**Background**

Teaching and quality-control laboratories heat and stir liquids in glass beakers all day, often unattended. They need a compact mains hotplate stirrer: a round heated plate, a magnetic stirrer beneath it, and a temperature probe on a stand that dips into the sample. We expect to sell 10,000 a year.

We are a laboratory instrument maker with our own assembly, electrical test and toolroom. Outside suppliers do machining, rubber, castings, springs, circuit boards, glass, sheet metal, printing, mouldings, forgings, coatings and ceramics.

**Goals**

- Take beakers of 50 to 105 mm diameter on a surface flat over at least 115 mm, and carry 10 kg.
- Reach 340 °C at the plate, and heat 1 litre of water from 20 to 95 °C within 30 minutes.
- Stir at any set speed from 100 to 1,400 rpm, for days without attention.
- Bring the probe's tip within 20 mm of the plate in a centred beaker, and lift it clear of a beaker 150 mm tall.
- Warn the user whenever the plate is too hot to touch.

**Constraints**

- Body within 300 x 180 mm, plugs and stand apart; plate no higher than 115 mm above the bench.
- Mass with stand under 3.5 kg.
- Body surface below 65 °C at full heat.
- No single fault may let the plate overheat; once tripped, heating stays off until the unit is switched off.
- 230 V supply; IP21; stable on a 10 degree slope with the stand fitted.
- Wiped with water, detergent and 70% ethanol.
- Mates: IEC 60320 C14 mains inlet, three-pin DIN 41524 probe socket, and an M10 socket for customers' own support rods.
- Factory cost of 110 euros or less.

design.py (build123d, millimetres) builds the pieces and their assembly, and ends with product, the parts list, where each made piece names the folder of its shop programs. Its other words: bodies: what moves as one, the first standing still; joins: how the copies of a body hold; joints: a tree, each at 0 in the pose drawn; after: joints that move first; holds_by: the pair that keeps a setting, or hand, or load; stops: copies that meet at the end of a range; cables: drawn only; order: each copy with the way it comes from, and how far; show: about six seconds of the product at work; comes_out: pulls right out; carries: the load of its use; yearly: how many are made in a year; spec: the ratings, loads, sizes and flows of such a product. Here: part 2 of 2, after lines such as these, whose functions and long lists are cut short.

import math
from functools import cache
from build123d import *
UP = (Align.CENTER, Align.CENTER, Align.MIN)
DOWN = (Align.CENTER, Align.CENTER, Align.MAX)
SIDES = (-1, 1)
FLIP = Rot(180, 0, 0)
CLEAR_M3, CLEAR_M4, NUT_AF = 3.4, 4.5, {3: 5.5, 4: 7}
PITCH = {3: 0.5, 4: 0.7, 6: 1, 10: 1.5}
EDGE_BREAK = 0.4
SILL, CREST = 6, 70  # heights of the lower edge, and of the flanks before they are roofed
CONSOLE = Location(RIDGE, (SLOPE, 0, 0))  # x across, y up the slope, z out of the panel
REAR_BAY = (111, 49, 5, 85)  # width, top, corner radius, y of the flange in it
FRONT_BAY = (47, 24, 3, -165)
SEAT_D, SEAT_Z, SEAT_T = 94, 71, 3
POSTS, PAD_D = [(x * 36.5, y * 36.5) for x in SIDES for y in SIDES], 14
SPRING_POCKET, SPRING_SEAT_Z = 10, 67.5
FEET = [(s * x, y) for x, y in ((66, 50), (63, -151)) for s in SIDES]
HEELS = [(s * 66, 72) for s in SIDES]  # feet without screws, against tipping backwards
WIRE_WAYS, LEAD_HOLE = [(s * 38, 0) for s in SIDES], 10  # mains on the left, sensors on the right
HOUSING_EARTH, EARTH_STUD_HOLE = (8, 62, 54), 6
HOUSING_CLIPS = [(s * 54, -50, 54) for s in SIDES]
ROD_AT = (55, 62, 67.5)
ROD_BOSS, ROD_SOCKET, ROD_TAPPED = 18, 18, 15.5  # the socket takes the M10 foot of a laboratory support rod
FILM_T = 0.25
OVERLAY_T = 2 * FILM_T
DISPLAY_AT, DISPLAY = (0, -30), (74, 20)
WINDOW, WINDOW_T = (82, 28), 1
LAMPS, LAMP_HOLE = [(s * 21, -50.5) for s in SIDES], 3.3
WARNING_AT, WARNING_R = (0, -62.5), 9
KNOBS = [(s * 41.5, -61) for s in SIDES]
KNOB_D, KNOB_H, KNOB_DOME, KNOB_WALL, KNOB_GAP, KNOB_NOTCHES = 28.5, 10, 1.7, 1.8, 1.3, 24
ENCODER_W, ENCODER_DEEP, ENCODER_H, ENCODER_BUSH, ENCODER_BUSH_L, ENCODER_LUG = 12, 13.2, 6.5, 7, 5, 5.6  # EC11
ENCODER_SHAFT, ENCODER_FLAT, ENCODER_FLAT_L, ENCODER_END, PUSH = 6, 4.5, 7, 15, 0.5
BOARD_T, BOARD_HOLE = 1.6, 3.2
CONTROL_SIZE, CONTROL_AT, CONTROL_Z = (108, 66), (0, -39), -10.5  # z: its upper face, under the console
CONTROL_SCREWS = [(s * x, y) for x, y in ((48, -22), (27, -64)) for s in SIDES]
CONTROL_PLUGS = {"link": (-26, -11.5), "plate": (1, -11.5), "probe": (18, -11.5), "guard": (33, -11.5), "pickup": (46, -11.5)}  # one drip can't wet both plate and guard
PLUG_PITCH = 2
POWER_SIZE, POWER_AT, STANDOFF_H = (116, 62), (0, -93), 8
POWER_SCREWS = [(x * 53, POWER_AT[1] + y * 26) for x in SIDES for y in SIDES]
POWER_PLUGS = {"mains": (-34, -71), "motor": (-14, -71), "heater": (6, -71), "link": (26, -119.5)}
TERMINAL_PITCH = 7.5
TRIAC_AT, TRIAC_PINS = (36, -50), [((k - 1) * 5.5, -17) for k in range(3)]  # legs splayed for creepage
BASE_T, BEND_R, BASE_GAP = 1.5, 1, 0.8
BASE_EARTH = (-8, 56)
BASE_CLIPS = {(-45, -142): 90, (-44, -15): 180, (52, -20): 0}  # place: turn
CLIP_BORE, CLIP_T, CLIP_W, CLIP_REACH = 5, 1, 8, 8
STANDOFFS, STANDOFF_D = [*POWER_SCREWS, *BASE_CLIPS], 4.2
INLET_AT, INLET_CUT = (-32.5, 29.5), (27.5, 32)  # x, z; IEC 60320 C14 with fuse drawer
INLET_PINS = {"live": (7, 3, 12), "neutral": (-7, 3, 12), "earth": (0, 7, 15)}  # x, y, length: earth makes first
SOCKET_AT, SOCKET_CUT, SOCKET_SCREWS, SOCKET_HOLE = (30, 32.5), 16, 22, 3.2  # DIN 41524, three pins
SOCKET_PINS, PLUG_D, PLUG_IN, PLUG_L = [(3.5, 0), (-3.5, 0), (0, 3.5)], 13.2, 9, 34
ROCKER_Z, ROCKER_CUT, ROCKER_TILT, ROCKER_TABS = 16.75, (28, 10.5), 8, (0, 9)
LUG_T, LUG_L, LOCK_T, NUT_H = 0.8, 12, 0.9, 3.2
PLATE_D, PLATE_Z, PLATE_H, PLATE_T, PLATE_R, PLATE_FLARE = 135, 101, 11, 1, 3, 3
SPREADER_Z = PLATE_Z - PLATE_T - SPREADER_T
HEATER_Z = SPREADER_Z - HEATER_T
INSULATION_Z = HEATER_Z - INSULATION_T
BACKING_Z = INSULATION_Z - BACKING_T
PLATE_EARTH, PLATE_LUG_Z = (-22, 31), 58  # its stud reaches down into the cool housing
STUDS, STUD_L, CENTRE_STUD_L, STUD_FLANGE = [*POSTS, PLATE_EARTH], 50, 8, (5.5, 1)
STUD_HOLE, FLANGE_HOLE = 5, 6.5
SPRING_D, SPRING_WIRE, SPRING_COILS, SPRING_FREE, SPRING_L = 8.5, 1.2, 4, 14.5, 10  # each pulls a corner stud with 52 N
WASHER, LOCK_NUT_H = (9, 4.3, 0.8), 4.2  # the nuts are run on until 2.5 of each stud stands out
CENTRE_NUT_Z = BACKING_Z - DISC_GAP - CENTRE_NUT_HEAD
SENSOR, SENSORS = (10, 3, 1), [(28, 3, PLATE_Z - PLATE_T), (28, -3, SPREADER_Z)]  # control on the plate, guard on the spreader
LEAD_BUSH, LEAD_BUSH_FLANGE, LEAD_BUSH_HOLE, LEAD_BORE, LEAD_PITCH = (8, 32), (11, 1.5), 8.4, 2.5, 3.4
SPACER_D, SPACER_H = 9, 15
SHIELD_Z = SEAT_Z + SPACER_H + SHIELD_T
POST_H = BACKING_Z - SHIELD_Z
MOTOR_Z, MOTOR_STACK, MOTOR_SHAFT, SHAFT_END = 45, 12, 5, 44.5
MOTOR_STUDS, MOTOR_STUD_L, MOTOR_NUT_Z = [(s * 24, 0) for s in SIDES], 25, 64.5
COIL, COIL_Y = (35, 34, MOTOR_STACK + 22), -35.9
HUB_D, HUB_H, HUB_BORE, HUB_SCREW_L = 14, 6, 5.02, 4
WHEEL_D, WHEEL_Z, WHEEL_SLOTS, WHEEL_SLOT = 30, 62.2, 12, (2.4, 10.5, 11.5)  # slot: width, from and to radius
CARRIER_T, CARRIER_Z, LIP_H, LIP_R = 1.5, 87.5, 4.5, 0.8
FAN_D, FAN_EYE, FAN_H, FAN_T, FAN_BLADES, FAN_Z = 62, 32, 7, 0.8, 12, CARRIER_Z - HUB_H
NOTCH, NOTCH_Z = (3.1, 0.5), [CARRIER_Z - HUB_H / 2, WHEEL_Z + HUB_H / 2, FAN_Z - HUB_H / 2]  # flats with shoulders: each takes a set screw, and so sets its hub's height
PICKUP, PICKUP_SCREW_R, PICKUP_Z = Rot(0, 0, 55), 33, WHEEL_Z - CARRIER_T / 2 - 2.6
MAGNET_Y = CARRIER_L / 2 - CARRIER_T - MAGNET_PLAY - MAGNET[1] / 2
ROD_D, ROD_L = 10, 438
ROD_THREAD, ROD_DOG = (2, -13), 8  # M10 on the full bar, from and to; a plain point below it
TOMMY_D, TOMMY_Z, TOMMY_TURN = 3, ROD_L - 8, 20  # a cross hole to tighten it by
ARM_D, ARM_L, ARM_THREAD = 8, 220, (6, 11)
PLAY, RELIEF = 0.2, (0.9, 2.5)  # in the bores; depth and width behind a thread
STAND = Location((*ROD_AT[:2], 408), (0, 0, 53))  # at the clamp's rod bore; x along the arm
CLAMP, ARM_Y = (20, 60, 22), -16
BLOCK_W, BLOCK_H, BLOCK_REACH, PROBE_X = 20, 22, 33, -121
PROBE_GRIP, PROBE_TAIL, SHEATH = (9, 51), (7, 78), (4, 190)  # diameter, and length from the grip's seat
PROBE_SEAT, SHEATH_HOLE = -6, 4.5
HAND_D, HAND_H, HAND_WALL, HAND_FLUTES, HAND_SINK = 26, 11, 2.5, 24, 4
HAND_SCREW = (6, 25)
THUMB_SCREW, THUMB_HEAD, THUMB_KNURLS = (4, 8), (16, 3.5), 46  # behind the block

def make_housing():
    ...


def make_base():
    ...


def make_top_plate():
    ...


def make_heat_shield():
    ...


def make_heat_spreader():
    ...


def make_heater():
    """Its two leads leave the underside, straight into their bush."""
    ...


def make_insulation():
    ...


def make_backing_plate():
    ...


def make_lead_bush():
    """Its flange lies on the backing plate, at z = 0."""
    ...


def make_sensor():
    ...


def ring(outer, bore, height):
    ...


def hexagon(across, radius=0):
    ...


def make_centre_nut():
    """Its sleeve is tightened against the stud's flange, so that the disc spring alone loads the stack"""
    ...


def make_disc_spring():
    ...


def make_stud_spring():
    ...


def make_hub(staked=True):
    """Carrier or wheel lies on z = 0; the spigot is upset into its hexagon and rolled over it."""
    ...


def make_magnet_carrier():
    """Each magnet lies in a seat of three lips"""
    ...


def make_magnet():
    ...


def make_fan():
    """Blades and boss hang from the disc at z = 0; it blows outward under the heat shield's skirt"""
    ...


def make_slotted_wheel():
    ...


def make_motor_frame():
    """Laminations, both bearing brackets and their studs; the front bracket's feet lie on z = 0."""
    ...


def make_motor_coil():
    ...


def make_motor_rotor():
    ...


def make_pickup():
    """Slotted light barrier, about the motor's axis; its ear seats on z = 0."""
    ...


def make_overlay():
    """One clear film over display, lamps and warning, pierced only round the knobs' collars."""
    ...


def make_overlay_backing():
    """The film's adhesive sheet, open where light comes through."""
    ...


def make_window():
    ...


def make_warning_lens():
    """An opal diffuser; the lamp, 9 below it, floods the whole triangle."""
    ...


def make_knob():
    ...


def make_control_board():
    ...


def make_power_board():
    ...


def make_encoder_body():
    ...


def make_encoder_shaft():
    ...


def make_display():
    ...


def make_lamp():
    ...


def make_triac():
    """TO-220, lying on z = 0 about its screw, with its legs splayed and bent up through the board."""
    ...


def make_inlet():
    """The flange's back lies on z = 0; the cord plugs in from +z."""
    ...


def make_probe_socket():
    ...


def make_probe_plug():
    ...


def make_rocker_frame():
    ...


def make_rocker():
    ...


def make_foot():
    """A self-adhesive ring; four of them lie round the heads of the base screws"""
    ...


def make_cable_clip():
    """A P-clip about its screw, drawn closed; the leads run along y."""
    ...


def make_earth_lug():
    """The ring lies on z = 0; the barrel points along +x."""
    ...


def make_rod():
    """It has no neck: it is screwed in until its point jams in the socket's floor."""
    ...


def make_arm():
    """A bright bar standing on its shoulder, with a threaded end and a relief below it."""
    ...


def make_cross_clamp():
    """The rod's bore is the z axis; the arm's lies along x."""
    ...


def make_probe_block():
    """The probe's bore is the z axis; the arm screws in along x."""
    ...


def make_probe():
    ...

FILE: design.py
def hand_knob_blank():
    """The screw's head bears on z = 0, HAND_SINK inside the knob's back."""
    with BuildPart() as knob:
        with Locations((0, 0, -HAND_SINK)):
            Cone(HAND_D / 2, HAND_D / 2 - 0.4, HAND_H, align=UP)
            fillet(knob.edges().group_by(Axis.Z)[-1], 2)
            with PolarLocations(HAND_D / 2 + 0.4, HAND_FLUTES):
                Cone(0.9, 1.3, HAND_H, align=UP, mode=Mode.SUBTRACT)
            with BuildPart(mode=Mode.SUBTRACT):  # cored from behind
                with Locations((0, 0, -HAND_SINK)):
                    Cone(HAND_D / 2 - HAND_WALL, HAND_D / 2 - HAND_WALL - 0.3, HAND_H - HAND_WALL, align=UP)
                    Cone(7.5, 7.8, HAND_H - HAND_WALL, align=UP, mode=Mode.SUBTRACT)
    return knob.part


def make_hand_knob():
    with BuildPart() as knob:
        add(hand_knob_blank())
        add(make_hex_screw(), mode=Mode.SUBTRACT)
    return knob.part


def make_hex_screw():
    with BuildPart() as screw:
        extrude(hexagon(10), amount=4)
        Cylinder(HAND_SCREW[0] / 2, HAND_SCREW[1], align=DOWN)
    return screw.part


def make_thumb_screw():
    with BuildPart() as screw:
        Cylinder(THUMB_HEAD[0] / 2, THUMB_HEAD[1], align=UP)
        chamfer(screw.edges().filter_by(GeomType.CIRCLE), EDGE_BREAK)
        with PolarLocations(THUMB_HEAD[0] / 2, THUMB_KNURLS):
            Box(0.6, 0.6, THUMB_HEAD[1], rotation=(0, 0, 45), align=UP, mode=Mode.SUBTRACT)
        Cylinder(THUMB_SCREW[0] / 2, THUMB_SCREW[1], align=DOWN)
        chamfer(screw.edges().group_by(Axis.Z)[0], EDGE_BREAK)
    return screw.part


def pan_screw(d, length):
    head, height = {3: (5.6, 2.4), 4: (8, 3.1)}[d]
    with BuildPart() as screw:
        Cylinder(head / 2, height, align=UP)
        fillet(screw.edges().group_by(Axis.Z)[-1], height / 2)
        Cylinder(d / 2, length, align=DOWN)
        with Locations((0, 0, height), Location((0, 0, height), (0, 0, 90))):
            Box(d, d / 4, height / 2, align=DOWN, mode=Mode.SUBTRACT)
    return screw.part


def set_screw(d, length):
    with BuildPart() as screw:
        Cylinder(d / 2, length, align=DOWN)
        extrude(hexagon(d / 2), amount=-d / 2, mode=Mode.SUBTRACT)
    return screw.part


def nut(d, height):
    with BuildPart() as body:
        extrude(hexagon(NUT_AF[d]), amount=height)
        Hole(d / 2)
    return body.part


def make_socket_nut():
    """Square, so that the socket's body keeps it from turning"""
    with BuildPart() as body:
        Box(NUT_AF[3], NUT_AF[3], 1.8, align=UP)
        Hole(1.5)
    return body.part


def stud(d, length, welded=False):
    with BuildPart() as body:
        Cylinder(d / 2, length, align=UP)
        if welded:
            chamfer(body.edges().group_by(Axis.Z)[-1], EDGE_BREAK)
            Cylinder(STUD_FLANGE[0] / 2, STUD_FLANGE[1], align=UP)
    return body.part


# Places
FLOOR_Z = SILL + BASE_T
POWER_Z = SILL + STANDOFF_H
MOTOR = Pos(0, 0, MOTOR_Z)
CONTROL = CONSOLE * Pos(0, 0, CONTROL_Z)
INLET = Location((INLET_AT[0], REAR_BAY[3], INLET_AT[1]), (90, 180, 0))
SOCKET = Location((SOCKET_AT[0], REAR_BAY[3], SOCKET_AT[1]), (90, 180, 0))
ROCKER = Location((0, FRONT_BAY[3], ROCKER_Z), (90, 0, 0))
PLATE_LUG = Pos(*PLATE_EARTH, PLATE_LUG_Z) * FLIP
HOUSING_LUGS = [Pos(HOUSING_EARTH) * Rot(0, 180, 0) * Location((0, 0, k * LUG_T), (0, 0, -90 * k)) for k in (0, 1)]
BASE_LUGS = [Location((*BASE_EARTH, FLOOR_Z + k * (LUG_T + LOCK_T + NUT_H)), (0, 0, 90 * k - 135)) for k in (0, 1)]  # the supply's earth lies under a nut of its own
NUT_SEATS = [*[Pos(x, y, MOTOR_NUT_Z) for x, y in MOTOR_STUDS], *[place * Pos(0, 0, LUG_T) for place in (PLATE_LUG, *BASE_LUGS)]]
SPRING_SEATS = [Pos(x, y, SPRING_SEAT_Z) * FLIP for x, y in POSTS]
CLIPS = [*[Location((x, y, POWER_Z), (0, 0, turn)) for (x, y), turn in BASE_CLIPS.items()], *[Location(place, (0, 0, 90 + 90 * s)) * FLIP for s, place in zip(SIDES, HOUSING_CLIPS)]]
TRIAC_TAB = Pos(*TRIAC_AT, FLOOR_Z + 1.3)
CARRIER, FAN = [Location((0, 0, z), (0, 0, 90)) for z in (CARRIER_Z, FAN_Z)]
WHEEL = Location((0, 0, WHEEL_Z), (0, 0, 90)) * FLIP
BLOCK = STAND * Pos(PROBE_X, ARM_Y, 0)
PROBE = BLOCK * Pos(0, 0, PROBE_SEAT)
HAND_SCREWS = [STAND * Location((0, ROD_D / 2 + HAND_SCREW[1], 0), (-90, 0, 0)), STAND * Location((0, ARM_Y - ARM_D / 2 - HAND_SCREW[1], 0), (90, 0, 0))]
LOCK_SCREW = BLOCK * Location((0, PROBE_GRIP[0] / 2 + THUMB_SCREW[1], 0), (-90, 0, 0))

if __name__ == "__main__":
    m3x6, m4_nut, hub, lug, knob, hand_knob, hex_screw = pan_screw(3, 6), nut(4, NUT_H), make_hub(), make_earth_lug(), make_knob(), make_hand_knob(), make_hex_screw()
    assembly = Compound(children=[
        make_housing(),  # Housing-1
        make_base(),  # Base-1
        *[Pos(x, y, SILL) * FLIP * make_foot() for x, y in (*FEET, *HEELS)],  # Foot
        *[Pos(x, y, SILL) * FLIP * pan_screw(3, 8) for x, y in FEET],  # Base screw
        Pos(0, 0, PLATE_Z) * make_top_plate(),  # Top plate-1
        *[Pos(x, y, PLATE_Z - PLATE_T) * FLIP * stud(4, STUD_L, welded=True) for x, y in POSTS],  # Plate stud
        Pos(*PLATE_EARTH, PLATE_Z - PLATE_T) * FLIP * stud(4, STUD_L, welded=True),  # Plate earth stud-1
        Pos(0, 0, PLATE_Z - PLATE_T) * FLIP * stud(4, CENTRE_STUD_L, welded=True),  # Centre stud-1
        Pos(0, 0, SPREADER_Z) * make_heat_spreader(),  # Heat spreader-1
        *[Pos(place) * make_sensor() for place in SENSORS],  # Plate sensor
        Pos(0, 0, HEATER_Z) * make_heater(),  # Heater-1
        Pos(0, 0, INSULATION_Z) * make_insulation(),  # Insulation-1
        *[Pos(x, y, INSULATION_Z) * make_lead_bush() for x, y in WIRE_WAYS],  # Lead bush
        Pos(0, 0, BACKING_Z) * make_backing_plate(),  # Backing plate-1
        Pos(0, 0, BACKING_Z) * FLIP * make_disc_spring(),  # Disc spring-1
        Pos(0, 0, CENTRE_NUT_Z) * make_centre_nut(),  # Centre nut-1
        *[Pos(x, y, SHIELD_Z) * ring(SPACER_D, STUD_HOLE, POST_H) for x, y in POSTS],  # Post
        Pos(0, 0, SHIELD_Z) * make_heat_shield(),  # Heat shield-1
        *[Pos(x, y, SEAT_Z) * ring(SPACER_D, STUD_HOLE, SPACER_H) for x, y in POSTS],  # Spacer
        *[place * make_stud_spring() for place in SPRING_SEATS],  # Stud spring
        *[place * Pos(0, 0, SPRING_L) * ring(*WASHER) for place in SPRING_SEATS],  # Washer
        *[place * Pos(0, 0, SPRING_L + WASHER[2]) * nut(4, LOCK_NUT_H) for place in SPRING_SEATS],  # Lock nut
        *[place * ring(7.6, 4.1, LOCK_T) for place in (*NUT_SEATS, HOUSING_LUGS[1] * Pos(0, 0, LUG_T))],  # Lock washer
        *[place * Pos(0, 0, LOCK_T) * m4_nut for place in NUT_SEATS],  # Nut
        PLATE_LUG * FLIP * m4_nut,  # Nut-6
        MOTOR * make_motor_frame(),  # Motor frame-1
        MOTOR * make_motor_coil(),  # Motor coil-1
        MOTOR * make_motor_rotor(),  # Motor rotor-1
        WHEEL * make_slotted_wheel(),  # Slotted wheel-1
        PICKUP * Pos(0, 0, PICKUP_Z) * make_pickup(),  # Speed sensor-1
        *[place * hub for place in (CARRIER, WHEEL)],  # Hub
        FAN * make_fan(),  # Fan-1
        *[Location((0, MOTOR_SHAFT / 2 - NOTCH[1] + HUB_SCREW_L, z), (-90, 0, 0)) * set_screw(3, HUB_SCREW_L) for z in NOTCH_Z],  # Hub screw
        CARRIER * make_magnet_carrier(),  # Magnet carrier-1
        *[CARRIER * Pos(0, s * MAGNET_Y, CARRIER_T) * make_magnet() for s in SIDES],  # Magnet
        CONSOLE * Pos(0, 0, -FILM_T) * make_overlay(),  # Overlay-1
        CONSOLE * Pos(0, 0, -OVERLAY_T) * make_overlay_backing(),  # Overlay backing-1
        CONSOLE * Pos(*DISPLAY_AT, -OVERLAY_T - WINDOW_T) * make_window(),  # Window-1
        CONSOLE * Pos(*WARNING_AT, -OVERLAY_T - WINDOW_T) * make_warning_lens(),  # Warning lens-1
        CONTROL * Pos(0, 0, -BOARD_T) * make_control_board(),  # Control board-1
        CONTROL * Pos(*DISPLAY_AT) * make_display(),  # Display-1
        *[CONTROL * Pos(x, y) * make_lamp() for x, y in LAMPS],  # Lamp
        *[CONTROL * Pos(x, y, ENCODER_H) * make_encoder_body() for x, y in KNOBS],  # Encoder body
        *[CONTROL * Pos(x, y, ENCODER_H) * make_encoder_shaft() for x, y in KNOBS],  # Encoder shaft
        *[CONSOLE * Pos(x, y, KNOB_GAP) * knob for x, y in KNOBS],  # Knob
        Pos(0, 0, POWER_Z) * make_power_board(),  # Power board-1
        *[Pos(x, y, SILL) * ring(STANDOFF_D, 3, STANDOFF_H) for x, y in STANDOFFS],  # Standoff
        Pos(*TRIAC_AT, FLOOR_Z) * make_triac(),  # Triac-1
        Pos(*TRIAC_AT, SILL) * stud(3, 8),  # Triac stud-1
        TRIAC_TAB * ring(6.2, 3.1, 0.8),  # Triac washer-1
        TRIAC_TAB * Pos(0, 0, 0.8) * nut(3, 2.4),  # Triac nut-1
        *[CONTROL * Pos(x, y, -BOARD_T) * FLIP * m3x6 for x, y in CONTROL_SCREWS],  # Screw
        *[Pos(x, y, POWER_Z + BOARD_T) * m3x6 for x, y in POWER_SCREWS],  # Screw
        PICKUP * Pos(PICKUP_SCREW_R, 0, PICKUP_Z - 2) * FLIP * m3x6,  # Screw-9
        *[place * Pos(0, 0, 2 * CLIP_T) * m3x6 for place in CLIPS],  # Screw
        *[place * make_cable_clip() for place in CLIPS],  # Cable clip
        INLET * make_inlet(),  # Mains inlet-1
        SOCKET * make_probe_socket(),  # Probe socket-1
        *[SOCKET * Pos(s * SOCKET_SCREWS / 2, 0, 1) * m3x6 for s in SIDES],  # Socket screw
        *[SOCKET * Pos(s * SOCKET_SCREWS / 2, 0, -BASE_T) * FLIP * make_socket_nut() for s in SIDES],  # Socket nut
        SOCKET * Pos(0, 0, 1) * make_probe_plug(),  # Probe plug-1
        ROCKER * make_rocker_frame(),  # Rocker switch frame-1
        ROCKER * Rot(0, ROCKER_TILT, 0) * make_rocker(),  # Rocker-1
        *[place * lug for place in (PLATE_LUG, *HOUSING_LUGS, *BASE_LUGS)],  # Earth lug
        HOUSING_LUGS[1] * Pos(0, 0, LUG_T + LOCK_T) * pan_screw(4, 8),  # Earth screw-1
        Pos(*BASE_EARTH, SILL) * stud(4, 12),  # Base earth stud-1
        Location(ROD_AT, (0, 0, TOMMY_TURN)) * make_rod(),  # Rod-1
        STAND * make_cross_clamp(),  # Cross clamp-1
        *[place * hex_screw for place in HAND_SCREWS],  # Clamp screw
        *[place * hand_knob for place in HAND_SCREWS],  # Hand knob
        BLOCK * Location((BLOCK_REACH, 0, 0), (0, 90, 0)) * make_arm(),  # Arm-1
        BLOCK * make_probe_block(),  # Probe block-1
        LOCK_SCREW * make_thumb_screw(),  # Lock screw-1
        PROBE * make_probe(),  # Probe-1
    ])


def at(place, *point):
    return [round(v, 2) for v in (place * Pos(*point)).position]


def way(place, *direction):
    return [round(v, 4) for v in (place * Pos(*direction)).position - place.position]


def copies(name, *numbers):
    return [f"{name}-{n}" for n in numbers]


def cable(d, finish, *points, bodies=()):
    """A lead through these points; each lies on the body unless another is named for it."""
    on, points = dict(bodies), [Vector(*p) for p in points]
    heading = [(points[min(k + 1, len(points) - 1)] - points[max(k - 1, 0)]).normalized() for k in range(len(points))]
    return {"d": d, "finish": finish, "through": [[on.get(k, "body"), list(p), list(h)] for k, (p, h) in enumerate(zip(points, heading))]}


def terminal(name, pole):
    x, y = POWER_PLUGS[name]
    return [(x + pole * TERMINAL_PITCH / 2, y + run, POWER_Z + BOARD_T + rise) for run, rise in ((11, 7), (4, 5))]


def control_pad(name, pin):
    x, y = CONTROL_PLUGS[name]
    return [at(CONTROL, x + pin * PLUG_PITCH, y, -BOARD_T - drop) for drop in (10, 0)]


def down_the_bush(k, bore, dx=0):
    x, y = WIRE_WAYS[k]
    return [(x + dx, y + bore * LEAD_PITCH / 2, INSULATION_Z - drop) for drop in (-1, 4, LEAD_BUSH[1] - 4, LEAD_BUSH[1], LEAD_BUSH[1] + 3)]


def through_clip(k, heading, u, v=0):
    """Along a clip's bore, toward its +y or -y, and off its axis by u and v."""
    return [at(CLIPS[k], CLIP_REACH + u, s * heading * (CLIP_W / 2 + 1), CLIP_BORE / 2 + CLIP_T + v) for s in SIDES]


def inlet_tab(pole):
    return [at(INLET, *INLET_PINS[pole][:2], z) for z in (-31, -39)]


def rocker_tab(k):
    """Straight for the length of an insulated receptacle."""
    return [at(ROCKER, ROCKER_TABS[k], 0, z) for z in (-20, -33)]


def barrel(place):
    return [at(place, x, 0, 1.7) for x in (LUG_L, LUG_L + 4)]


# Leads from housing to base lie in loops: they are connected while the base stands on its edge on the right-hand sill
EARTH_LOOP = [(14, 45, 17), (18, 58, 20), (10, 73, 23), (-5, 75, 26), (-12, 64, 29), (-4, 53, 32), (9, 55, 36), (11, 68, 39), (0, 78, 42), (-12, 77, 46), (-16, 68, 51)]
HEATER_LOOP = [(-45, -68, 49), (-53, -77, 48), (-62, -68, 47), (-63, -50, 45), (-62, -34, 44), (-52, -25, 43), (-42, -34, 43), (-39, -50, 43), (-30, -63, 45), (-12, -65, 46)]
MOTOR_LOOP = [(-17, -60, 39), (-31, -57, 38), (-40, -44, 37), (-41, -22, 37), (-51, -13, 36), (-61, -22, 35), (-58, -44, 34), (-44, -54, 33), (-26, -53, 28)]
PROBE_LOOP = [(62, -55, 24), (63, -82, 28), (54, -93, 30), (38, -90, 34), (25, -88, 38)]
LINK_LOOP = [(31, -121, 31), (42, -127, 29), (54, -126, 28), (60, -114, 31), (51, -103, 35), (32, -102, 36), (10, -102, 38), (-14, -97, 39)]


def paired(points, rise):
    return [(x, y, z + rise) for x, y, z in points]


EARTH = "#7ab529 plastic"
WIRING = [
    cable(2, "brown plastic", *inlet_tab("live"), (-50, 20, 23), *through_clip(1, 1, 1.1), (-62, -52, 17.5), (-65, -85, 17.5), (-65, -120, 17.5), (-59, -133, 17.5), *through_clip(0, -1, -1.1),
          (-22, -133, 17), (-6, -129, 17), *rocker_tab(0)[::-1]),
    cable(2, "brown plastic", *rocker_tab(1), (5, -129, 20), (-10, -129, 21), (-26, -131, 19), *through_clip(0, 1, 1.1), (-57.5, -131, 17.5), (-62.5, -119, 18), (-62.5, -85, 19), (-58, -58, 23),
          (-46, -48, 26), (-34, -51, 26), *terminal("mains", 1)),
    cable(2, "blue plastic", *inlet_tab("neutral"), (-28, 26, 28), (-47, 5, 19), *through_clip(1, 1, -1.1), (-48, -34, 18.5), *terminal("mains", -1)),
    cable(2, EARTH, *inlet_tab("earth"), (-29, 38, 24), (-23, 41, 12), *barrel(BASE_LUGS[0])[::-1]),
    cable(2, EARTH, *barrel(BASE_LUGS[1]), *EARTH_LOOP, *barrel(HOUSING_LUGS[0])[::-1]),
    cable(2, "#7ab529 fabric", *barrel(PLATE_LUG), (4, 36, 54), *barrel(HOUSING_LUGS[1])[::-1]),
    *[cable(2, "white fabric", (WIRE_WAYS[0][0], s * LEAD_PITCH / 2, HEATER_Z), *down_the_bush(0, s), (-41 - s * 1.5, -6, 54), (-46 - s * 1.1, -30, 50.5), *through_clip(3, 1, -s * 1.1),
            *paired(HEATER_LOOP, s * 1.5), (4 + s * 3, -58, 39 + s), *terminal("heater", s)) for s in SIDES],
    *[cable(1.6, "black plastic", at(MOTOR, s * 4 - 8, COIL_Y - COIL[1] / 2, -8), *paired(MOTOR_LOOP, s), *terminal("motor", s)) for s in SIDES],
    *[cable(0.8, "white fabric", (x + SENSOR[0] / 2, y + s * 0.6, z - SENSOR[2] / 2), (x + SENSOR[0] / 2 + 3, y * 0.7 + s * 0.5, z - SENSOR[2] / 2 - 0.2), *down_the_bush(1, k, s * 0.45),
            (41 + s / 2, -6, 54 + k / 2), (45 + s / 2, -22, 51.5 + k / 2), *through_clip(4, -1, 1.2 - s * 0.45, -k * 0.45), (near + s / 2, -71 - s / 2, 49 + k / 2), (far + s / 2 + k, -83 - s / 2 - k, 44 + k / 2), *control_pad(plug, s / 2))
      for (x, y, z), k, plug, near, far in zip(SENSORS, (1, -1), ("plate", "guard"), (38, 41), (14, 35)) for s in SIDES],
    cable(2.4, "grey plastic", at(PICKUP, 19, 0, PICKUP_Z - 2), (16, 19, 50), (40, 16, 48), (48, -20, 49), *through_clip(4, -1, -1.1), (47, -78, 46), *control_pad("pickup", 0)),
    *[cable(1.2, "grey plastic", at(SOCKET, *SOCKET_PINS[k], -15), at(SOCKET, *SOCKET_PINS[k], -25), (50 + s, 25, 26), *through_clip(2, -1, s * 0.7), *paired(PROBE_LOOP, s * 0.7), *control_pad("probe", s / 2))
      for k, s in enumerate(SIDES)],
    cable(4, "grey plastic", (*POWER_PLUGS["link"], POWER_Z + BOARD_T), (*POWER_PLUGS["link"], 25), *LINK_LOOP, *control_pad("link", 0))]
PROBE_CABLE = cable(3, "white plastic", at(PROBE, 0, 0, PROBE_TAIL[1]), at(PROBE, 0, 0, PROBE_TAIL[1] + 38), (3, -35, 559), (35, -10, 577), (70, 15, 564), (87, 30, 512), (81, 32, 449),
                    at(STAND, -6, -40, 6), at(STAND, -6, -40, -12), (82, 45, 363), (102, 70, 313), (127, 100, 273), (137, 125, 221), (114, 145, 155), (76, 152, 93), (44, 150, 45), at(SOCKET, 0, 0, PLUG_L + 10), at(SOCKET, 0, 0, PLUG_L + 1),
                    bodies={**dict.fromkeys(range(5), "probe"), **dict.fromkeys(range(5, 10), "clamp"), 16: "plug", 17: "plug"})

NORMAL, ALONG_ARM = way(CONSOLE, 0, 0, 1), way(STAND, 1, 0, 0)
INSIDE, ABOVE, BELOW = way(CONSOLE, 0, 0, -1), [0, 0, 1], [0, 0, -1]
TIP_Z = at(PROBE, 0, 0, -SHEATH[1])[2]
STAINLESS, BLACK_ANODISED = "stainless steel 304", "#15161c anodised aluminium"
MOTOR_UNIT = "shaded-pole motor 230 V 20 W, frame 61, stack 12, 2500 rpm, impedance protected, with leads and three shaft flats"
ENCODER_UNIT = "rotary encoder 11 mm, 20 detents, 20 pulses, shaft 15, push switch"
ROCKER_UNIT = "rocker switch 31 x 13, cut-out 28 x 10.5, 1-pole, 250 V 10 A"


def made(folder, material, finish, **more):
    return {"folder": folder, "material": material, "finish": finish, **more}


def bought(name, material, finish, grams, **more):
    return {"bought": name, "material": material, "finish": finish, "grams": grams, **more}


def thread(male, d, start, end):
    return {"male": male, "d": d, "pitch": PITCH[d], "from": start, "to": end}


def weld_stud(length):
    return bought(f"weld stud M4 x {length}, ISO 13918 PT, stainless A2", STAINLESS, "stainless steel", length / 10, threads=[thread(True, 4, [0, 0, 2], [0, 0, length])])


def put(names, source, travel):
    return {"put": [names] if isinstance(names, str) else names, "from": source, "travel": travel}


def group(name, first, *steps):
    return {"group": name, "steps": [{"put": [first] if isinstance(first, str) else first}, *steps]}


def locked_nuts(numbers, source, travel):
    return [put(copies(name, *numbers), source, travel) for name in ("Lock washer", "Nut")]


def clamp_screw(name, on, place, pitch, turns):
    return {"name": name, "type": "screw", "on": on, "moves": name, "at": at(place, 0, 0, 0), "axis": way(place, 0, 0, 1), "pitch": pitch, "range": [0, 360 * turns], "comes_out": True}


FOUR = (1, 2, 3, 4)
WELDED = [*copies("Plate stud", *FOUR), "Plate earth stud-1", "Centre stud-1"]
CLINCHED = [*copies("Standoff", *range(1, len(STANDOFFS) + 1)), "Base earth stud-1", "Triac stud-1"]
product = {
    "name": "Round-top hotplate stirrer with probe stand",
    "yearly": 10000,
    "pieces": {
        "Housing": made("housing", "aluminium A380", "#b4b7bb paint", threads=[thread(False, ROD_D, ROD_AT, at(Pos(ROD_AT), 0, 0, -ROD_TAPPED))]),
        "Base": made("base", "steel DC01", "#b4b7bb paint"),
        "Top plate": made("top_plate", STAINLESS, "#f2f5f5 paint"),  # a fired white ceramic coat
        "Heat spreader": made("heat_spreader", "aluminium 1050-H14", "aluminium"),
        "Backing plate": made("backing_plate", STAINLESS, "stainless steel"),
        "Centre nut": made("centre_nut", "stainless steel 303", "stainless steel"),
        "Stud spring": made("stud_spring", STAINLESS, "stainless steel"),
        "Heat shield": made("heat_shield", STAINLESS, "polished stainless steel"),
        "Slotted wheel": made("slotted_wheel", "steel DC01", "blackened steel"),
        "Hub": made("hub", "mild steel S235", "blackened steel", set=True),
        "Magnet carrier": made("magnet_carrier", "steel DC01", "blackened steel"),
        "Overlay": made("overlay", "PET", "clear"),
        "Overlay backing": made("overlay_backing", "PET", "#e6e4ea plastic"),
        "Window": made("window", "PC", "clear"),
        "Warning lens": made("warning_lens", "PC", "#f1d67e plastic"),
        "Knob": made("knob", "ABS", "#b9b6ba plastic"),
        "Control board": made("control_board", "FR4", "green"),
        "Power board": made("power_board", "FR4", "green"),
        "Rod": made("rod", "stainless steel 303", "polished stainless steel", threads=[thread(True, ROD_D, *([0, 0, z] for z in ROD_THREAD))]),
        "Arm": made("arm", "stainless steel 303", "polished stainless steel", threads=[thread(True, ARM_THREAD[0], [0, 0, -RELIEF[1]], [0, 0, -ARM_THREAD[1]])]),
        "Cross clamp": made("cross_clamp", "aluminium 6061-T6", BLACK_ANODISED),
        "Probe block": made("probe_block", "aluminium 6061-T6", BLACK_ANODISED, threads=[thread(False, ARM_THREAD[0], [BLOCK_REACH, 0, 0], [BLOCK_REACH - ARM_THREAD[1] - 2, 0, 0])]),
        "Hand knob": made("hand_knob", "PA6-GF30", "#1c1d23 plastic"),
        "Foot": made("foot", "rubber", "black rubber"),
        "Heater": bought("mica disc heater 230 V 520 W, 128 x 1, to 550 C, with leads", "mica", "grey", 38),
        "Insulation": bought("resilient ceramic fibre felt 3 mm, 130 kg/m3, to 1100 C, bought cut to size", "ceramic fibre", "white", 8),
        "Plate sensor": bought("Pt1000 temperature sensor in ceramic, 10 x 3 x 1, to 600 C", "ceramic", "white", 0.2),
        "Lead bush": bought("steatite lead-through bush 8 x 32, flange 11, two bores 2.5", "ceramic", "white", 3.8),
        "Post": bought("stainless steel spacer 9 x 5 x 7", STAINLESS, "stainless steel", 2.4),
        "Spacer": bought("steatite spacer 9 x 5 x 15", "ceramic", "dark grey", 1.8),
        "Plate stud": weld_stud(STUD_L),
        "Plate earth stud": weld_stud(STUD_L),
        "Centre stud": weld_stud(CENTRE_STUD_L),
        "Disc spring": bought("disc spring DIN 2093 C, 12.5 x 6.2 x 0.35, 151 N, heat-resisting 1.4923, to 500 C", "stainless spring steel", "dark grey", 0.25, flexible=True),
        "Lock nut": bought("all-metal lock nut DIN 980 M4", "zinc steel", "zinc steel", 0.9, threads=[thread(False, 4, [0, 0, 0], [0, 0, LOCK_NUT_H])]),
        "Fan": bought("radial fan impeller 62 x 7, bore 5, for an M3 set screw", "aluminium", "aluminium", 11, threads=[thread(False, 3, *([r, 0, -HUB_H / 2] for r in (HUB_D / 2, HUB_BORE / 2)))]),
        "Motor frame": bought(MOTOR_UNIT, "electrical steel", "grey steel", 291, threads=[thread(True, 4, [x, y, 0], [x, y, MOTOR_STUD_L]) for x, y in MOTOR_STUDS]),
        "Motor coil": bought(MOTOR_UNIT, "copper wire", "white tape", 159),
        "Motor rotor": bought(MOTOR_UNIT, "steel", "steel", 67),
        "Magnet": bought("samarium-cobalt block magnet 22 x 14 x 3, to 300 C", "samarium-cobalt", "dark grey", 7.7),
        "Speed sensor": bought("slotted optical sensor 5 V, gap 3.2, with three-core lead", "PC", "black plastic", 2),
        "Display": bought("segment LCD module 5 V 0.2 W, view 74 x 20, I2C driver, LED backlight", "glass", "#07090c plastic", 22),
        "Lamp": bought("LED 3 mm green, on a spacer", "epoxy", "#35d23c plastic", 0.3),
        "Encoder body": bought(ENCODER_UNIT, "zinc steel", "zinc steel", 4.5),  # held by its soldered lugs; the bush's thread takes no nut and is left plain
        "Encoder shaft": bought(ENCODER_UNIT, "aluminium", "aluminium", 1.05),
        "Triac": bought("triac BTA16-600, insulated TO-220", "epoxy", "black plastic", 2),
        "Mains inlet": bought("IEC appliance inlet C14, 10 A, with fuse, snap-in, 1.5 mm panel", "pa6", "black plastic", 17),  # one piece with its drawer and its T 6.3 A fuse, 5 x 20
        "Rocker switch frame": bought(ROCKER_UNIT, "pa66", "black plastic", 4),
        "Rocker": bought(ROCKER_UNIT, "pa66", "black plastic", 1),
        "Probe socket": bought("DIN 41524 panel socket, 3 pins", "zinc steel", "nickel", 6),
        "Probe plug": bought("DIN 41524 plug, 3 pins", "PVC", "light grey plastic", 10),
        "Probe": bought("Pt1000 temperature probe, class A, sheath 4 x 190, with cable", "stainless steel 316", "polished stainless steel", 35),
        "Lock screw": bought("knurled thumb screw M4 x 8, low, head 16 x 3.5", "stainless steel 303", "blackened steel", 6, threads=[thread(True, THUMB_SCREW[0], [0, 0, 0], [0, 0, -THUMB_SCREW[1]])]),
        "Cable clip": bought("nylon P-clip 5 mm, 8 wide, M3", "pa66", "black plastic", 0.4),
        "Earth lug": bought("ring terminal DIN 46234, 2.5 mm2, M4, nickel", "nickel", "nickel", 0.8),
        "Lock washer": bought("spring lock washer M4, DIN 127 B, 4.1 x 7.6 x 0.9", "zinc steel", "zinc steel", 0.2),
        "Triac washer": bought("spring lock washer M3, DIN 127 B, 3.1 x 6.2 x 0.8", "zinc steel", "zinc steel", 0.1),
        "Socket nut": bought("square nut DIN 562 M3", "zinc steel", "zinc steel", 0.3, threads=[thread(False, 3, [0, 0, 0], [0, 0, 1.8])]),
        "Screw": {"bought": "ISO7045 M3x6"},
        "Base screw": {"bought": "ISO7045 M3x8"},
        "Triac stud": {"bought": "STUD M3x8"},
        "Triac nut": {"bought": "ISO4032 M3"},
        "Socket screw": {"bought": "ISO7045 M3x6"},
        "Earth screw": {"bought": "ISO7045 M4x8"},
        "Hub screw": {"bought": "ISO4026 M3x4"},
        "Clamp screw": {"bought": "ISO4017 M6x25", "finish": "stainless steel"},
        "Nut": {"bought": "ISO4032 M4"},
        "Washer": {"bought": "ISO7089 M4"},
        "Standoff": {"bought": "STANDOFF M3x8"},
        "Base earth stud": {"bought": "STUD M4x12"}},
    "bodies": {
        "body": ["Housing-1"],
        "rotor": ["Motor rotor-1", "Slotted wheel-1", "Fan-1", *copies("Hub", 1, 2), *copies("Hub screw", 1, 2, 3), "Magnet carrier-1", "Magnet-1", "Magnet-2"],
        "heat knob": ["Encoder shaft-1", "Knob-1"],
        "speed knob": ["Encoder shaft-2", "Knob-2"],
        "rocker": ["Rocker-1"],
        "plug": ["Probe plug-1"],
        "clamp": ["Cross clamp-1"],
        "rod screw": ["Clamp screw-1", "Hand knob-1"],
        "arm screw": ["Clamp screw-2", "Hand knob-2"],
        "arm": ["Arm-1", "Probe block-1"],
        "lock screw": ["Lock screw-1"],
        "probe": ["Probe-1"]},
    "joins": [
        *[[name, "Top plate-1", "weld"] for name in WELDED],
        *[[name, "Base-1", "press"] for name in CLINCHED],
        *[[name, "Control board-1", "solder"] for name in ["Display-1", *copies("Lamp", 1, 2), *copies("Encoder body", 1, 2)]],
        *[[name, "Housing-1", "glue"] for name in ("Overlay backing-1", "Window-1", "Warning lens-1")],
        ["Overlay-1", "Overlay backing-1", "glue"],
        *[[name, "Base-1", "snap"] for name in ("Mains inlet-1", "Rocker switch frame-1")],
        *[[f"Knob-{n}", f"Encoder shaft-{n}", "press"] for n in (1, 2)],
        *[[f"Hand knob-{n}", f"Clamp screw-{n}", "overmould"] for n in (1, 2)],
        *[[f"Magnet-{n}", "Magnet carrier-1", "glue"] for n in (1, 2)],  # silicone adhesive, to 300 C, besides their own pull
        *[[name, "Base-1", "glue"] for name in copies("Foot", *range(1, 7))],
        *[[f"Plate sensor-{n}", name, "glue"] for n, name in enumerate(("Top plate-1", "Heat spreader-1"), 1)],  # ceramic cement, to 1000 C
        *[[f"Hub screw-{n}", name, "glue"] for n, name in enumerate(("Hub-1", "Hub-2", "Fan-1"), 1)],  # thread locker, to 230 C
        ["Arm-1", "Probe block-1", "glue"],  # thread locker
        ["Triac-1", "Power board-1", "solder"],
        ["Hub-1", "Magnet carrier-1", "stake"],
        ["Hub-2", "Slotted wheel-1", "stake"]],
    "joints": [
        {"name": "stir", "type": "hinge", "on": "body", "moves": "rotor", "at": [0, 0, MOTOR_Z], "axis": BELOW},
        *[{"name": name, "type": "turn-slide", "on": "body", "moves": name, "at": at(CONSOLE, *place, 0), "axis": INSIDE, "range": [0, PUSH], "holds_by": [f"Encoder shaft-{n}", f"Encoder body-{n}"]}
          for n, name, place in zip((1, 2), ("heat knob", "speed knob"), KNOBS)],
        {"name": "rocker", "type": "hinge", "on": "body", "moves": "rocker", "at": at(ROCKER, 0, 0, 0), "axis": BELOW, "range": [0, 2 * ROCKER_TILT], "holds_by": ["Rocker-1", "Rocker switch frame-1"]},
        {"name": "plug", "type": "slide", "on": "body", "moves": "plug", "at": at(SOCKET, 0, 0, 0), "axis": [0, 1, 0], "range": [0, PLUG_IN + 3], "comes_out": True, "holds_by": ["Probe plug-1", "Probe socket-1"]},
        {"name": "lift", "type": "turn-slide", "on": "body", "moves": "clamp", "at": at(STAND, 0, 0, 0), "axis": ABOVE, "range": [PLATE_Z - TIP_Z, 110], "comes_out": True, "after": {"rod screw": 360}, "holds_by": ["Clamp screw-1", "Rod-1"]},  # swung clear of the plate, it slides further down
        {"name": "reach", "type": "turn-slide", "on": "clamp", "moves": "arm", "at": at(STAND, 0, ARM_Y, 0), "axis": ALONG_ARM, "range": [-145, -PROBE_X - BLOCK_REACH - CLAMP[0] / 2], "comes_out": True, "after": {"arm screw": 360}, "holds_by": ["Clamp screw-2", "Arm-1"]},
        {"name": "probe", "type": "slide", "on": "arm", "moves": "probe", "at": at(PROBE, 0, 0, 0), "axis": ABOVE, "range": [0, 210], "comes_out": True, "after": {"lock screw": 360}, "holds_by": "hand"},  # seated, the thumb screw locks it; lifted, it is in the hand
        clamp_screw("rod screw", "clamp", HAND_SCREWS[0], 1, 18),
        clamp_screw("arm screw", "clamp", HAND_SCREWS[1], 1, 19),
        clamp_screw("lock screw", "arm", LOCK_SCREW, 0.7, 9)],
    "stops": [
        {"joint": "lift.slide", "at": PLATE_Z - TIP_Z, "between": ["Probe-1", "Top plate-1"]},
        {"joint": "reach.slide", "at": -PROBE_X - BLOCK_REACH - CLAMP[0] / 2, "between": ["Probe block-1", "Cross clamp-1"]},
        {"joint": "probe", "at": 0, "between": ["Probe-1", "Probe block-1"]},
        {"joint": "rod screw", "at": 0, "between": ["Clamp screw-1", "Rod-1"]},
        {"joint": "arm screw", "at": 0, "between": ["Clamp screw-2", "Arm-1"]},
        {"joint": "lock screw", "at": 0, "between": ["Lock screw-1", "Probe-1"]}],
    "cables": [PROBE_CABLE, *WIRING],
    "order": [
        {"put": ["Housing-1"]},
        group("wheel", "Hub-2", put("Slotted wheel-1", BELOW, 10)),
        group("motor", ["Motor frame-1", "Motor coil-1", "Motor rotor-1"], put("@wheel", ABOVE, 35), put("Hub screw-2", [0, 1, 0], 10)),
        put("@motor", BELOW, 90),
        *locked_nuts((1, 2), ABOVE, 12),
        {"put": ["Speed sensor-1"], "path": [way(PICKUP, 0, 16, 0), [0, 0, -12], [0, 16, 0], [0, 0, -55]]},
        put("Screw-9", BELOW, 60),
        put("Fan-1", ABOVE, 20),
        put("Hub screw-3", [0, 1, 0], 10),
        group("magnet rotor", "Hub-1", put("Magnet carrier-1", ABOVE, 10), put(copies("Magnet", 1, 2), ABOVE, 10)),
        put("@magnet rotor", ABOVE, 12),
        put("Hub screw-1", [0, 1, 0], 10),
        group("hot top", "Top plate-1", put(WELDED, BELOW, 15),  # stacked upside down on its studs, and the housing lowered over it
              *[put(names, BELOW, 55) for names in ("Heat spreader-1", copies("Plate sensor", 1, 2), "Heater-1", "Insulation-1", copies("Lead bush", 1, 2), "Backing plate-1", "Disc spring-1", "Centre nut-1",
                                                    copies("Post", *FOUR), "Heat shield-1", copies("Spacer", *FOUR))]),

        put("@hot top", ABOVE, 50),
        *[put(copies(name, *FOUR), BELOW, 65) for name in ("Stud spring", "Washer", "Lock nut")],
        *[put(name, BELOW, 60) for name in ("Nut-6", "Earth lug-1")],
        *locked_nuts([3], BELOW, 60),
        *[put(name, BELOW, 55) for name in ("Earth lug-2", "Earth lug-3", "Lock washer-6")],
        put("Earth screw-1", BELOW, 60),
        put(copies("Cable clip", 4, 5), BELOW, 55),
        put(copies("Screw", 13, 14), BELOW, 60),
        group("controls", "Control board-1", put(["Display-1", *copies("Lamp", 1, 2)], NORMAL, 15), *[put([f"Encoder body-{n}", f"Encoder shaft-{n}"], NORMAL, 15) for n in (1, 2)]),
        {"put": ["@controls"], "path": [way(CONSOLE, 0, 0, -20), [0, 0, -45]]},
        put(copies("Screw", *FOUR), INSIDE, 60),
        put(["Window-1", "Warning lens-1"], NORMAL, 15),
        group("membrane", "Overlay backing-1", put("Overlay-1", NORMAL, 5)),
        put("@membrane", NORMAL, 15),
        put(copies("Knob", 1, 2), NORMAL, 15),
        group("power", "Power board-1", put("Triac-1", BELOW, 10)),
        group("base", "Base-1", put(CLINCHED, BELOW, 15), put(["Mains inlet-1", "Probe socket-1"], [0, 1, 0], 40), put(copies("Socket screw", 1, 2), [0, 1, 0], 10), put(copies("Socket nut", 1, 2), [0, -1, 0], 20),
              put(["Rocker switch frame-1", "Rocker-1"], [0, -1, 0], 30), put("@power", ABOVE, 45), put(copies("Cable clip", 1, 2, 3), ABOVE, 45),
              put([*copies("Screw", 5, 6, 7, 8, 10, 11, 12), "Triac washer-1"], ABOVE, 45), put("Triac nut-1", ABOVE, 45),
              put("Earth lug-4", ABOVE, 45), *locked_nuts([4], ABOVE, 45), put("Earth lug-5", ABOVE, 45), *locked_nuts([5], ABOVE, 45)),
        put("@base", BELOW, 50),
        put(copies("Base screw", *FOUR), BELOW, 15),
        put(copies("Foot", *range(1, 7)), BELOW, 10),
        put("Rod-1", ABOVE, 25),
        put("Cross clamp-1", ABOVE, 115),
        group("arm", "Probe block-1", put("Arm-1", ALONG_ARM, 15)),
        put("@arm", way(STAND, -1, 0, 0), 150),
        *[step for n, place in zip((1, 2), HAND_SCREWS) for step in (group(f"hand screw {n}", f"Clamp screw-{n}", put(f"Hand knob-{n}", way(place, 0, 0, 1), 10)), put(f"@hand screw {n}", way(place, 0, 0, 1), 25))],
        put("Probe-1", ABOVE, 215),
        put("Lock screw-1", way(LOCK_SCREW, 0, 0, 1), 10),
        put("Probe plug-1", [0, 1, 0], 20)],
    "show": [
        {"move": {"rod screw": 360}, "seconds": 0.5},
        {"move": {"lift.slide": -90}, "seconds": 1.2},
        {"move": {"rod screw": 0}, "seconds": 0.5},
        {"move": {"heat knob.turn": 180}, "seconds": 0.7},
        {"move": {"speed knob.turn": 270}, "seconds": 0.7},
        {"light": True, "seconds": 0.4},
        {"move": {"stir": 2880}, "seconds": 2, "steady": True}],
    "carries": [{"on": ["Top plate-1"], "newtons": 150}],
    "spec": {
        "size": [None, None, ROD_AT[2] + ROD_L], "grams": 3000, "volts": 230, "watts": 550, "ip": 21, "hot": {"Heater-1": 420, "Top plate-1": 380},
        "rpm": 1600, "mates": [["Housing-1", "M10"]], "wetted": ["Probe-1"], "meets": ["water", "ethanol"], "range_c": [5, 380],
        "acts": [
            {"act": "plug in the probe", "joint": "plug", "from": PLUG_IN + 3, "to": 0, "grip": "Probe plug-1", "at": at(SOCKET, 0, 0, 16), "hold": "Housing-1",
             "by": ["contact springs of the bought socket"], "curve": [[PLUG_IN + 3, 0], [PLUG_IN, 2], [6, 15], [1, 12], [0, 25]], "source": "usual"},
            {"act": "loosen the hand screw", "joint": "rod screw", "from": 0, "to": 360, "grip": "Hand knob-1", "at": at(HAND_SCREWS[0], HAND_D / 2, 0, 1), "hold": "Cross clamp-1",
             "by": [["Clamp screw-1", "Rod-1"]], "curve": [[0, 450], [15, 60], [30, 5], [360, 5]], "source": "worked"},
            {"act": "lower the probe", "joint": "lift.slide", "from": 0, "to": -90, "grip": "Cross clamp-1", "at": at(STAND, CLAMP[0] / 2, 13, 0), "hold": "Housing-1",
             "by": [["Cross clamp-1", "Rod-1"]], "curve": [[0, -2.5], [-90, -2.5]], "source": "worked"},
            {"act": "tighten the hand screw", "joint": "rod screw", "from": 360, "to": 0, "grip": "Hand knob-1", "at": at(HAND_SCREWS[0], HAND_D / 2, 0, 1), "hold": "Cross clamp-1",
             "by": [["Clamp screw-1", "Rod-1"]], "curve": [[360, 5], [30, 5], [15, 100], [0, 600]], "source": "usual"},
            {"act": "loosen the arm's screw", "joint": "arm screw", "from": 0, "to": 360, "grip": "Hand knob-2", "at": at(HAND_SCREWS[1], HAND_D / 2, 0, 1), "hold": "Arm-1",
             "by": [["Clamp screw-2", "Arm-1"]], "curve": [[0, 450], [15, 60], [30, 5], [360, 5]], "source": "worked"},
            {"act": "slide the arm", "joint": "reach.slide", "from": 0, "to": 40, "grip": "Probe block-1", "at": at(BLOCK, 20, 0, 0), "hold": "Cross clamp-1",
             "by": [["Arm-1", "Cross clamp-1"]], "curve": [[0, 0.4], [40, 0.5]], "source": "worked"},
            {"act": "press the rocker on", "joint": "rocker", "from": 2 * ROCKER_TILT, "to": 0, "grip": "Rocker-1", "at": at(ROCKER, 9, 0, 1.8), "hold": "Housing-1",
             "by": ["over-centre spring of the bought switch"], "curve": [[16, 0], [12, 5], [8, 0], [3, -2], [0, 4]], "source": "usual"},
            {"act": "knob detent", "joint": "heat knob.turn", "from": 0, "to": 18, "grip": "Knob-1", "at": at(CONSOLE, KNOBS[0][0] + KNOB_D / 2 - 0.3, KNOBS[0][1], 6), "hold": "Housing-1",
             "by": ["detent of the bought encoder"], "curve": [[0, 3], [4.5, 10], [9, 3], [13.5, -4], [18, 3]], "source": "encoder data"},
            {"act": "key press", "joint": "heat knob.slide", "from": 0, "to": PUSH, "grip": "Knob-1", "at": at(CONSOLE, *KNOBS[0], KNOB_GAP + KNOB_H + KNOB_DOME), "hold": "Housing-1",
             "by": ["dome of the bought encoder"], "curve": [[0, 1], [0.3, 5], [0.4, 3], [PUSH, 6]], "source": "encoder data"},
            {"act": "loosen the probe's thumb screw", "joint": "lock screw", "from": 0, "to": 360, "grip": "Lock screw-1", "at": at(LOCK_SCREW, THUMB_HEAD[0] / 2, 0, THUMB_HEAD[1] / 2), "hold": "Probe block-1",
             "by": [["Lock screw-1", "Probe-1"]], "curve": [[0, 110], [15, 15], [30, 2], [360, 2]], "source": "worked"},
            {"act": "lift the probe out", "joint": "probe", "from": 0, "to": 210, "grip": "Probe-1", "at": at(PROBE, 0, 0, 35), "hold": "Probe block-1",
             "by": [["Probe-1", "Probe block-1"]], "curve": [[0, 0.35], [210, 0.35]], "source": "worked"},
            {"act": "tighten the probe's thumb screw", "joint": "lock screw", "from": 360, "to": 0, "grip": "Lock screw-1", "at": at(LOCK_SCREW, THUMB_HEAD[0] / 2, 0, THUMB_HEAD[1] / 2), "hold": "Probe block-1",
             "by": [["Lock screw-1", "Probe-1"]], "curve": [[360, 2], [30, 2], [15, 25], [0, 150]], "source": "usual"}]}}
